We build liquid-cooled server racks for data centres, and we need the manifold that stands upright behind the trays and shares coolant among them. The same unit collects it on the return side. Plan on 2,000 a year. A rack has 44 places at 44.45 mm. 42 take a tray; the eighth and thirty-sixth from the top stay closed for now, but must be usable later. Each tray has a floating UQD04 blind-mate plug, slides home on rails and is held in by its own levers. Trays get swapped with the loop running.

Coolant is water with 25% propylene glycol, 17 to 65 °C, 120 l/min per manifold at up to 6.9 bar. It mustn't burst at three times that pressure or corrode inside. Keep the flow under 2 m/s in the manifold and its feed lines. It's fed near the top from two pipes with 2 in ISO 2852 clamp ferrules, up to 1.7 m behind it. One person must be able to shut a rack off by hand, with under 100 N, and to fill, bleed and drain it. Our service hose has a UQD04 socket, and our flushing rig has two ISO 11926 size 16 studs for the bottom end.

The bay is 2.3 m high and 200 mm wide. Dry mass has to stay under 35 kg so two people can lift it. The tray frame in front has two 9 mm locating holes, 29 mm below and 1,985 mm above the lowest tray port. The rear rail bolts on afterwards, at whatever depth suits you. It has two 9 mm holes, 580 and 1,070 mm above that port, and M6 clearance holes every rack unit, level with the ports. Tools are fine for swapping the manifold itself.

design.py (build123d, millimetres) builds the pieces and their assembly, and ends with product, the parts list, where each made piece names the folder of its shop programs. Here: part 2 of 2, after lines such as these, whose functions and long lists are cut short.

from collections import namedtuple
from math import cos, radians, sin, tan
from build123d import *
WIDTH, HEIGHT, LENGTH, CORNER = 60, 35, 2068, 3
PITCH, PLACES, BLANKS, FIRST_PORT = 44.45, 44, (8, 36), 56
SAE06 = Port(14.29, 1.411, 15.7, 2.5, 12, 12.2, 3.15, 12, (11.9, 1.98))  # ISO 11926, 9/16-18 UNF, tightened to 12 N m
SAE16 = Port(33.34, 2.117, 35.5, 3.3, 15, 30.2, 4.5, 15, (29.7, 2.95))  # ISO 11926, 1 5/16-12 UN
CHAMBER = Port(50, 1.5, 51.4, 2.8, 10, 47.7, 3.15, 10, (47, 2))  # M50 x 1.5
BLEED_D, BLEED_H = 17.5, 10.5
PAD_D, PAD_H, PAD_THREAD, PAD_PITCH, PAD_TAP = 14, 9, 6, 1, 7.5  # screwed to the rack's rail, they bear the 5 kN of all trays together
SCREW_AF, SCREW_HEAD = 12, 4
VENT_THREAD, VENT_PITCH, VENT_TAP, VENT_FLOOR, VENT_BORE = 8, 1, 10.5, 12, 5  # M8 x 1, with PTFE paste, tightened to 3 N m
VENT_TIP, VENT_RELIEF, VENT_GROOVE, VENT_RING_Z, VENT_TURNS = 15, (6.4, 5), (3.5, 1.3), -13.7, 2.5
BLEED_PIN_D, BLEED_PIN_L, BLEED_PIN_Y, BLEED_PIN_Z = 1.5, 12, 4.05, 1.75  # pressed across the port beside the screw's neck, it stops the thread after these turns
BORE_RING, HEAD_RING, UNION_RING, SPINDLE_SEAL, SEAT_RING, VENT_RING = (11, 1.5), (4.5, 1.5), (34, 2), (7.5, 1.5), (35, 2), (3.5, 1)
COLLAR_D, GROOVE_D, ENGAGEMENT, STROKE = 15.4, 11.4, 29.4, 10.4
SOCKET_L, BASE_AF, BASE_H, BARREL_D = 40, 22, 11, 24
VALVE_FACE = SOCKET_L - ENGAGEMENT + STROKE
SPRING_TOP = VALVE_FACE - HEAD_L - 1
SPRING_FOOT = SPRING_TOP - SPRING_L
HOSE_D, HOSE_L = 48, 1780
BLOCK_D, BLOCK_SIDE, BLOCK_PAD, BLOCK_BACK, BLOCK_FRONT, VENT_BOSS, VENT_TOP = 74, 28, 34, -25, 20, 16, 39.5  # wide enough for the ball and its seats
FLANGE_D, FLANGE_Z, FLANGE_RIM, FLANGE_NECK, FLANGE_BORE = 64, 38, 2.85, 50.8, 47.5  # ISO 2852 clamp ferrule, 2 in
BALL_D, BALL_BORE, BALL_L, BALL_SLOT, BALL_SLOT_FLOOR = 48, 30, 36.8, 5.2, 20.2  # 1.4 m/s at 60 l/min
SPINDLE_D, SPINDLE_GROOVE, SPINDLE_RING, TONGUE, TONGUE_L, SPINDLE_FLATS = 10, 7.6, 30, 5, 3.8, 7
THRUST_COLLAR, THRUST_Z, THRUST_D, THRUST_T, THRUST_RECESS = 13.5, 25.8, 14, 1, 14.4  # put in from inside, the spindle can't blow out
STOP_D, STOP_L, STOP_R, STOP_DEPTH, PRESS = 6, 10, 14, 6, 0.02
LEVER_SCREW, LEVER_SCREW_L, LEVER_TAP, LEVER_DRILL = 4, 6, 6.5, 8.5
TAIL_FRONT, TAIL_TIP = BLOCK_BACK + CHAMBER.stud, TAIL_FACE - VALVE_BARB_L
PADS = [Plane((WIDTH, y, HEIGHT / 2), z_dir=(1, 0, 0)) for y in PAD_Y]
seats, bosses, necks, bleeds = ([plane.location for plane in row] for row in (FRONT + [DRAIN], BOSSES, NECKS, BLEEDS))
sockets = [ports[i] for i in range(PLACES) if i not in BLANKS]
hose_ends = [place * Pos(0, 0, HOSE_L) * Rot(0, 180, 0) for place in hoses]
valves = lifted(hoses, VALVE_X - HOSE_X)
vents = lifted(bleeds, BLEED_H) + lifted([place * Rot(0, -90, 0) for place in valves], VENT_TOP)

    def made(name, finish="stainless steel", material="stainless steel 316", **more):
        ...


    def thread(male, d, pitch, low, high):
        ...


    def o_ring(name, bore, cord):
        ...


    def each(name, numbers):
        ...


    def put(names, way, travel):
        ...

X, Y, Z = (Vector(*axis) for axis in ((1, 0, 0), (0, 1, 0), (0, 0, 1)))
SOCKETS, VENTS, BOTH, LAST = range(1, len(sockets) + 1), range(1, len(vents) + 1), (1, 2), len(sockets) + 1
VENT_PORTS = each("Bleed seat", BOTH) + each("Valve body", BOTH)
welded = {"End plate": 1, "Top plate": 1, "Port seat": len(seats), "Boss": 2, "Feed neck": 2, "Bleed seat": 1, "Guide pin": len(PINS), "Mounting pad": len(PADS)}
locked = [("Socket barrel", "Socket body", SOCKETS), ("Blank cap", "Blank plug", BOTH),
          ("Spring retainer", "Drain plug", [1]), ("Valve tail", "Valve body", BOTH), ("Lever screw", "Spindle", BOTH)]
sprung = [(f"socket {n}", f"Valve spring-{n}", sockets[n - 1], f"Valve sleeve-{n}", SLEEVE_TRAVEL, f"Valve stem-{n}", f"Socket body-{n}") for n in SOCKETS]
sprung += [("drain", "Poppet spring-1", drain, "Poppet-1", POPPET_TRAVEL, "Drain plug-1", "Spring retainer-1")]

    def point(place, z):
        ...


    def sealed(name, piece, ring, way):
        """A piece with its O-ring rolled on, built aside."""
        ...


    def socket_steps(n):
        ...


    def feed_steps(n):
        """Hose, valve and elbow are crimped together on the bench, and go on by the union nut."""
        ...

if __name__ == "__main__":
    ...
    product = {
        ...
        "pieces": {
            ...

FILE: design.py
            **made("Valve body", threads=[thread(False, CHAMBER.thread, CHAMBER.pitch, BLOCK_BACK + CHAMBER.depth, TAIL_FRONT - 1),
                                          {"male": False, "d": VENT_THREAD, "pitch": VENT_PITCH, "from": [-VENT_TOP, 0, 0], "to": [VENT_TAP - VENT_TOP, 0, 0]}]),
            **made("Ball"), **made("Ball seat", "white plastic", "PTFE"), **made("Spindle"), **made("Lever", material="stainless steel 304"),
            **o_ring("Stud O-ring", *SAE06.ring), **o_ring("Boss O-ring", *SAE16.ring), **o_ring("Tail O-ring", *CHAMBER.ring),
            **o_ring("Head O-ring", *HEAD_RING), **o_ring("Bleed O-ring", *VENT_RING), **o_ring("Seat O-ring", *SEAT_RING),
            **o_ring("Bore O-ring", *BORE_RING), **o_ring("Union O-ring", *UNION_RING), **o_ring("Spindle O-ring", *SPINDLE_SEAL),
            "Hose": {"bought": "reinforced EPDM coolant hose 38 x 48, 10 bar, burst 40 bar", "material": "rubber EPDM", "finish": "black rubber", "grams": 1500},
            "Hose clamp": {"bought": "stepless ear hose clamp 48 x 9", "material": "stainless steel 304", "finish": "stainless steel", "flexible": True, "grams": 9},
            "Hose band": {"bought": "hose crimp band 48 x 24", "material": "stainless steel 304", "finish": "stainless steel", "grams": 35},
            "Dust cap": {"bought": "push-on dust cap 17 x 13", "material": "silicone", "finish": "#d8785a plastic", "grams": 2},
            "Thrust washer": {"bought": f"PTFE washer {SPINDLE_D} x {THRUST_D} x {THRUST_T}", "material": "PTFE", "finish": "white plastic", "grams": 0.2},
            "Stop pin": {"bought": f"ISO2338 {STOP_D}x{STOP_L}", "material": "stainless steel 304"},
            "Bleed pin": {"bought": f"dowel pin {BLEED_PIN_D} x {BLEED_PIN_L}", "material": "stainless steel 304", "finish": "stainless steel", "grams": 0.2},
            "Lever washer": {"bought": "large washer ISO 7093 4.3 x 12 x 1", "material": "stainless steel 304", "finish": "stainless steel", "grams": 0.8},
            "Lever screw": {"bought": f"ISO7380 M{LEVER_SCREW}x{LEVER_SCREW_L}", "material": "stainless steel 304"},
        },
        "spec": {
            "size": [2039, LENGTH + BLEED_H + SCREW_HEAD + 3, 178.5],
            "mates": [["Socket barrel-1", "UQD04 socket"], ["Drain plug-1", "UQD04 plug"], ["Mounting pad-1", f"M{PAD_THREAD}"]],
            "swap": {"pull": [1, 0, 0], "grip": "Tube-1", "tools": True},
            "loop": {"of": "PG25", "lpm": 120, "bar": 6.9},
            "loads": [{"in": "Tube-1", "bar": 6.9}],
            "flows": [
                *[{"of": "PG25", "bar": 6.9, "lpm": 2.9, "bore": 5, "in": point(valves[n - 1], FLANGE_Z - 1), "out": point(sockets[k - 1], SOCKET_L - 3),
                   "open": {f"lever {n}": 0, f"socket {k}": STROKE}, "shut": {f"socket {k}": 0}} for n, k in ((1, 1), (2, len(sockets)))],
                *[{"of": "PG25", "bar": 6.9, "lpm": 60, "bore": BALL_BORE - 1, "in": point(valves[n - 1], FLANGE_Z - 1), "out": point(necks[n - 1], 0),
                   "open": {f"lever {n}": 0}, "shut": {f"lever {n}": 90}} for n in BOTH],
                {"of": "PG25", "bar": 6.9, "lpm": 0.2, "bore": 1, "in": point(hose_ends[0], HOSE_L / 2), "out": point(vents[2], SCREW_HEAD - 1),
                 "open": {"lever 1": 90, "vent 3": 360 * VENT_TURNS}, "shut": {"lever 1": 90, "vent 3": 0}},  # a shut hose is bled
            ],
        },
        "bodies": {
            "manifold": ["Tube-1"],
            **{name: [valve] for name, _, _, valve, *_ in sprung},
            "drain": ["Poppet-1", f"Head O-ring-{LAST}"],
            **{f"vent {n}": [f"Bleed screw-{n}", f"Bleed O-ring-{n}"] for n in VENTS},
            "dust cap": ["Dust cap-1"],
            **{f"lever {n}": [f"{name}-{n}" for name in ("Ball", "Spindle", "Spindle O-ring", "Thrust washer", "Lever", "Lever washer", "Lever screw")] for n in BOTH},
        },
        "joins": [
            *[[copy, "Tube-1", "weld"] for name, count in welded.items() for copy in each(name, range(1, count + 1))],  # TIG, all round, under argon
            ["Bleed seat-2", "Top plate-1", "weld"],
            *[[f"{name}-{n}", f"Elbow-{n}", "braze"] for name in ("Union nipple", "Elbow tail") for n in BOTH],  # nickel filler; the captive nut is painted with stop-off
            *[[f"Valve stem-{n}", f"Socket body-{n}", "stake"] for n in SOCKETS],  # riveted over while a mandrel in the sealing bore centres the head
            *[[f"Stop pin-{n}", f"Valve body-{n}", "press"] for n in BOTH],
            *[[f"Bleed pin-{n}", VENT_PORTS[n - 1], "press"] for n in VENTS],
            *[[f"{name}-{n + end}", f"Hose-{n}", how] for name, how in (("Hose clamp", "clamp"), ("Hose band", "crimp")) for n in BOTH for end in (0, 2)],
            *[[f"Hose-{n}", f"{name}-{n}", "press"] for name in ("Elbow tail", "Valve tail") for n in BOTH],  # stretched over the barbs, then clamped and crimped
            *[[f"{a}-{n}", f"{b}-{n}", "glue"] for a, b, numbers in locked for n in numbers],  # screwed home with thread-locking adhesive
        ],
        "joints": [
            *[{"name": name, "type": "slide", "on": "manifold", "moves": name, "at": point(place, VALVE_FACE), "axis": point(place, 0) - point(place, 1), "range": [0, travel]}
              for name, _, place, _, travel, *_ in sprung],
            *[{"name": f"lever {n}", "type": "hinge", "on": "manifold", "moves": f"lever {n}", "at": valves[n - 1].position, "axis": -Y, "range": [0, 90],
               "holds_by": [f"Ball seat-{n}", f"Ball-{n}"]} for n in BOTH],
            {"name": "dust cap", "type": "slide", "on": "manifold", "moves": "dust cap", "at": vents[1].position, "axis": Y, "range": [0, 30], "loose": True},
            *[{"name": f"vent {n}", "type": "screw", "on": "manifold", "moves": f"vent {n}", "at": vents[n - 1].position, "axis": Y if n == 2 else Z, "pitch": VENT_PITCH,
               "range": [0, 360 * VENT_TURNS], "after": {"dust cap": 30} if n == 2 else {}} for n in VENTS],
        ],
        "stops": [
            *[{"joint": name, "at": at, "between": [valve, stop]} for name, _, _, valve, travel, shut, opened in sprung for at, stop in ((0, shut), (travel, opened))],
            *[{"joint": f"lever {n}", "at": at, "between": [f"Lever-{n}", f"Stop pin-{n}"]} for n in BOTH for at in (0, 90)],
            *[{"joint": f"vent {n}", "at": at, "between": [f"Bleed screw-{n}", stop]} for n in VENTS
              for at, stop in ((0, VENT_PORTS[n - 1]), (360 * VENT_TURNS, f"Bleed pin-{n}"))],
        ],
        "springs": [{"copy": spring, "from": ["manifold", point(place, SPRING_FOOT)], "to": [name, point(place, SPRING_TOP)]} for name, spring, place, *_ in sprung],
        "order": [
            {"put": ["Tube-1"]},
            put(each("Port seat", range(1, PLACES + 1)) + each("Guide pin", BOTH), -X, 20),
            put([f"Port seat-{PLACES + 1}", *each("Guide pin", (3, 4)), *each("Mounting pad", range(1, len(PADS) + 1))], X, 20),
            put("Bleed seat-1", Z, 10), put(each("Boss", BOTH) + each("Feed neck", BOTH), Z, 10),
            {"group": "top", "steps": [{"put": ["Top plate-1"]}, put("Bleed seat-2", Y, 10)]},
            put("End plate-1", -Y, 10), put("@top", Y, 10),  # after the tube is straightened, its ports are cut and its bore is brushed and washed
            *[step for n in SOCKETS for step in socket_steps(n)],
            sealed("poppet", "Poppet-1", f"Head O-ring-{LAST}", X),
            {"group": "drain", "steps": [{"put": ["Drain plug-1"]}, put("@poppet", -X, 65), put("Poppet spring-1", -X, 45),
                                         put("Spring retainer-1", -X, 15), put(f"Stud O-ring-{LAST}", -X, 30)]},
            put("@drain", X, 30),
            *[step for n, out in zip(BOTH, (Z, Y)) for step in (
                sealed(f"blank {n}", f"Blank plug-{n}", f"Stud O-ring-{LAST + n}", X), put(f"@blank {n}", -X, 20), put(f"Blank cap-{n}", -X, 15),
                sealed(f"plug {n}", f"Boss plug-{n}", f"Boss O-ring-{n}", -Z), put(f"@plug {n}", Z, 20),
                sealed(f"vent {n}", f"Bleed screw-{n}", f"Bleed O-ring-{n}", -out), put(f"@vent {n}", out, 20), put(f"Bleed pin-{n}", -X, 15))],
            put("Dust cap-1", Y, 15),
            *[step for n in BOTH for step in feed_steps(n)],
        ],
        "show": [
            {"move": {f"lever {n}": 90 for n in BOTH} | {"vent 1": 360 * VENT_TURNS}, "seconds": 1.5},
            {"move": {name: STROKE for name, *_ in sprung}, "seconds": 1.5},
            {"move": {f"lever {n}": 0 for n in BOTH}, "seconds": 1.5},
            {"move": {name: 0 for name, *_ in sprung} | {"vent 1": 0}, "seconds": 1.5},
        ],
    }
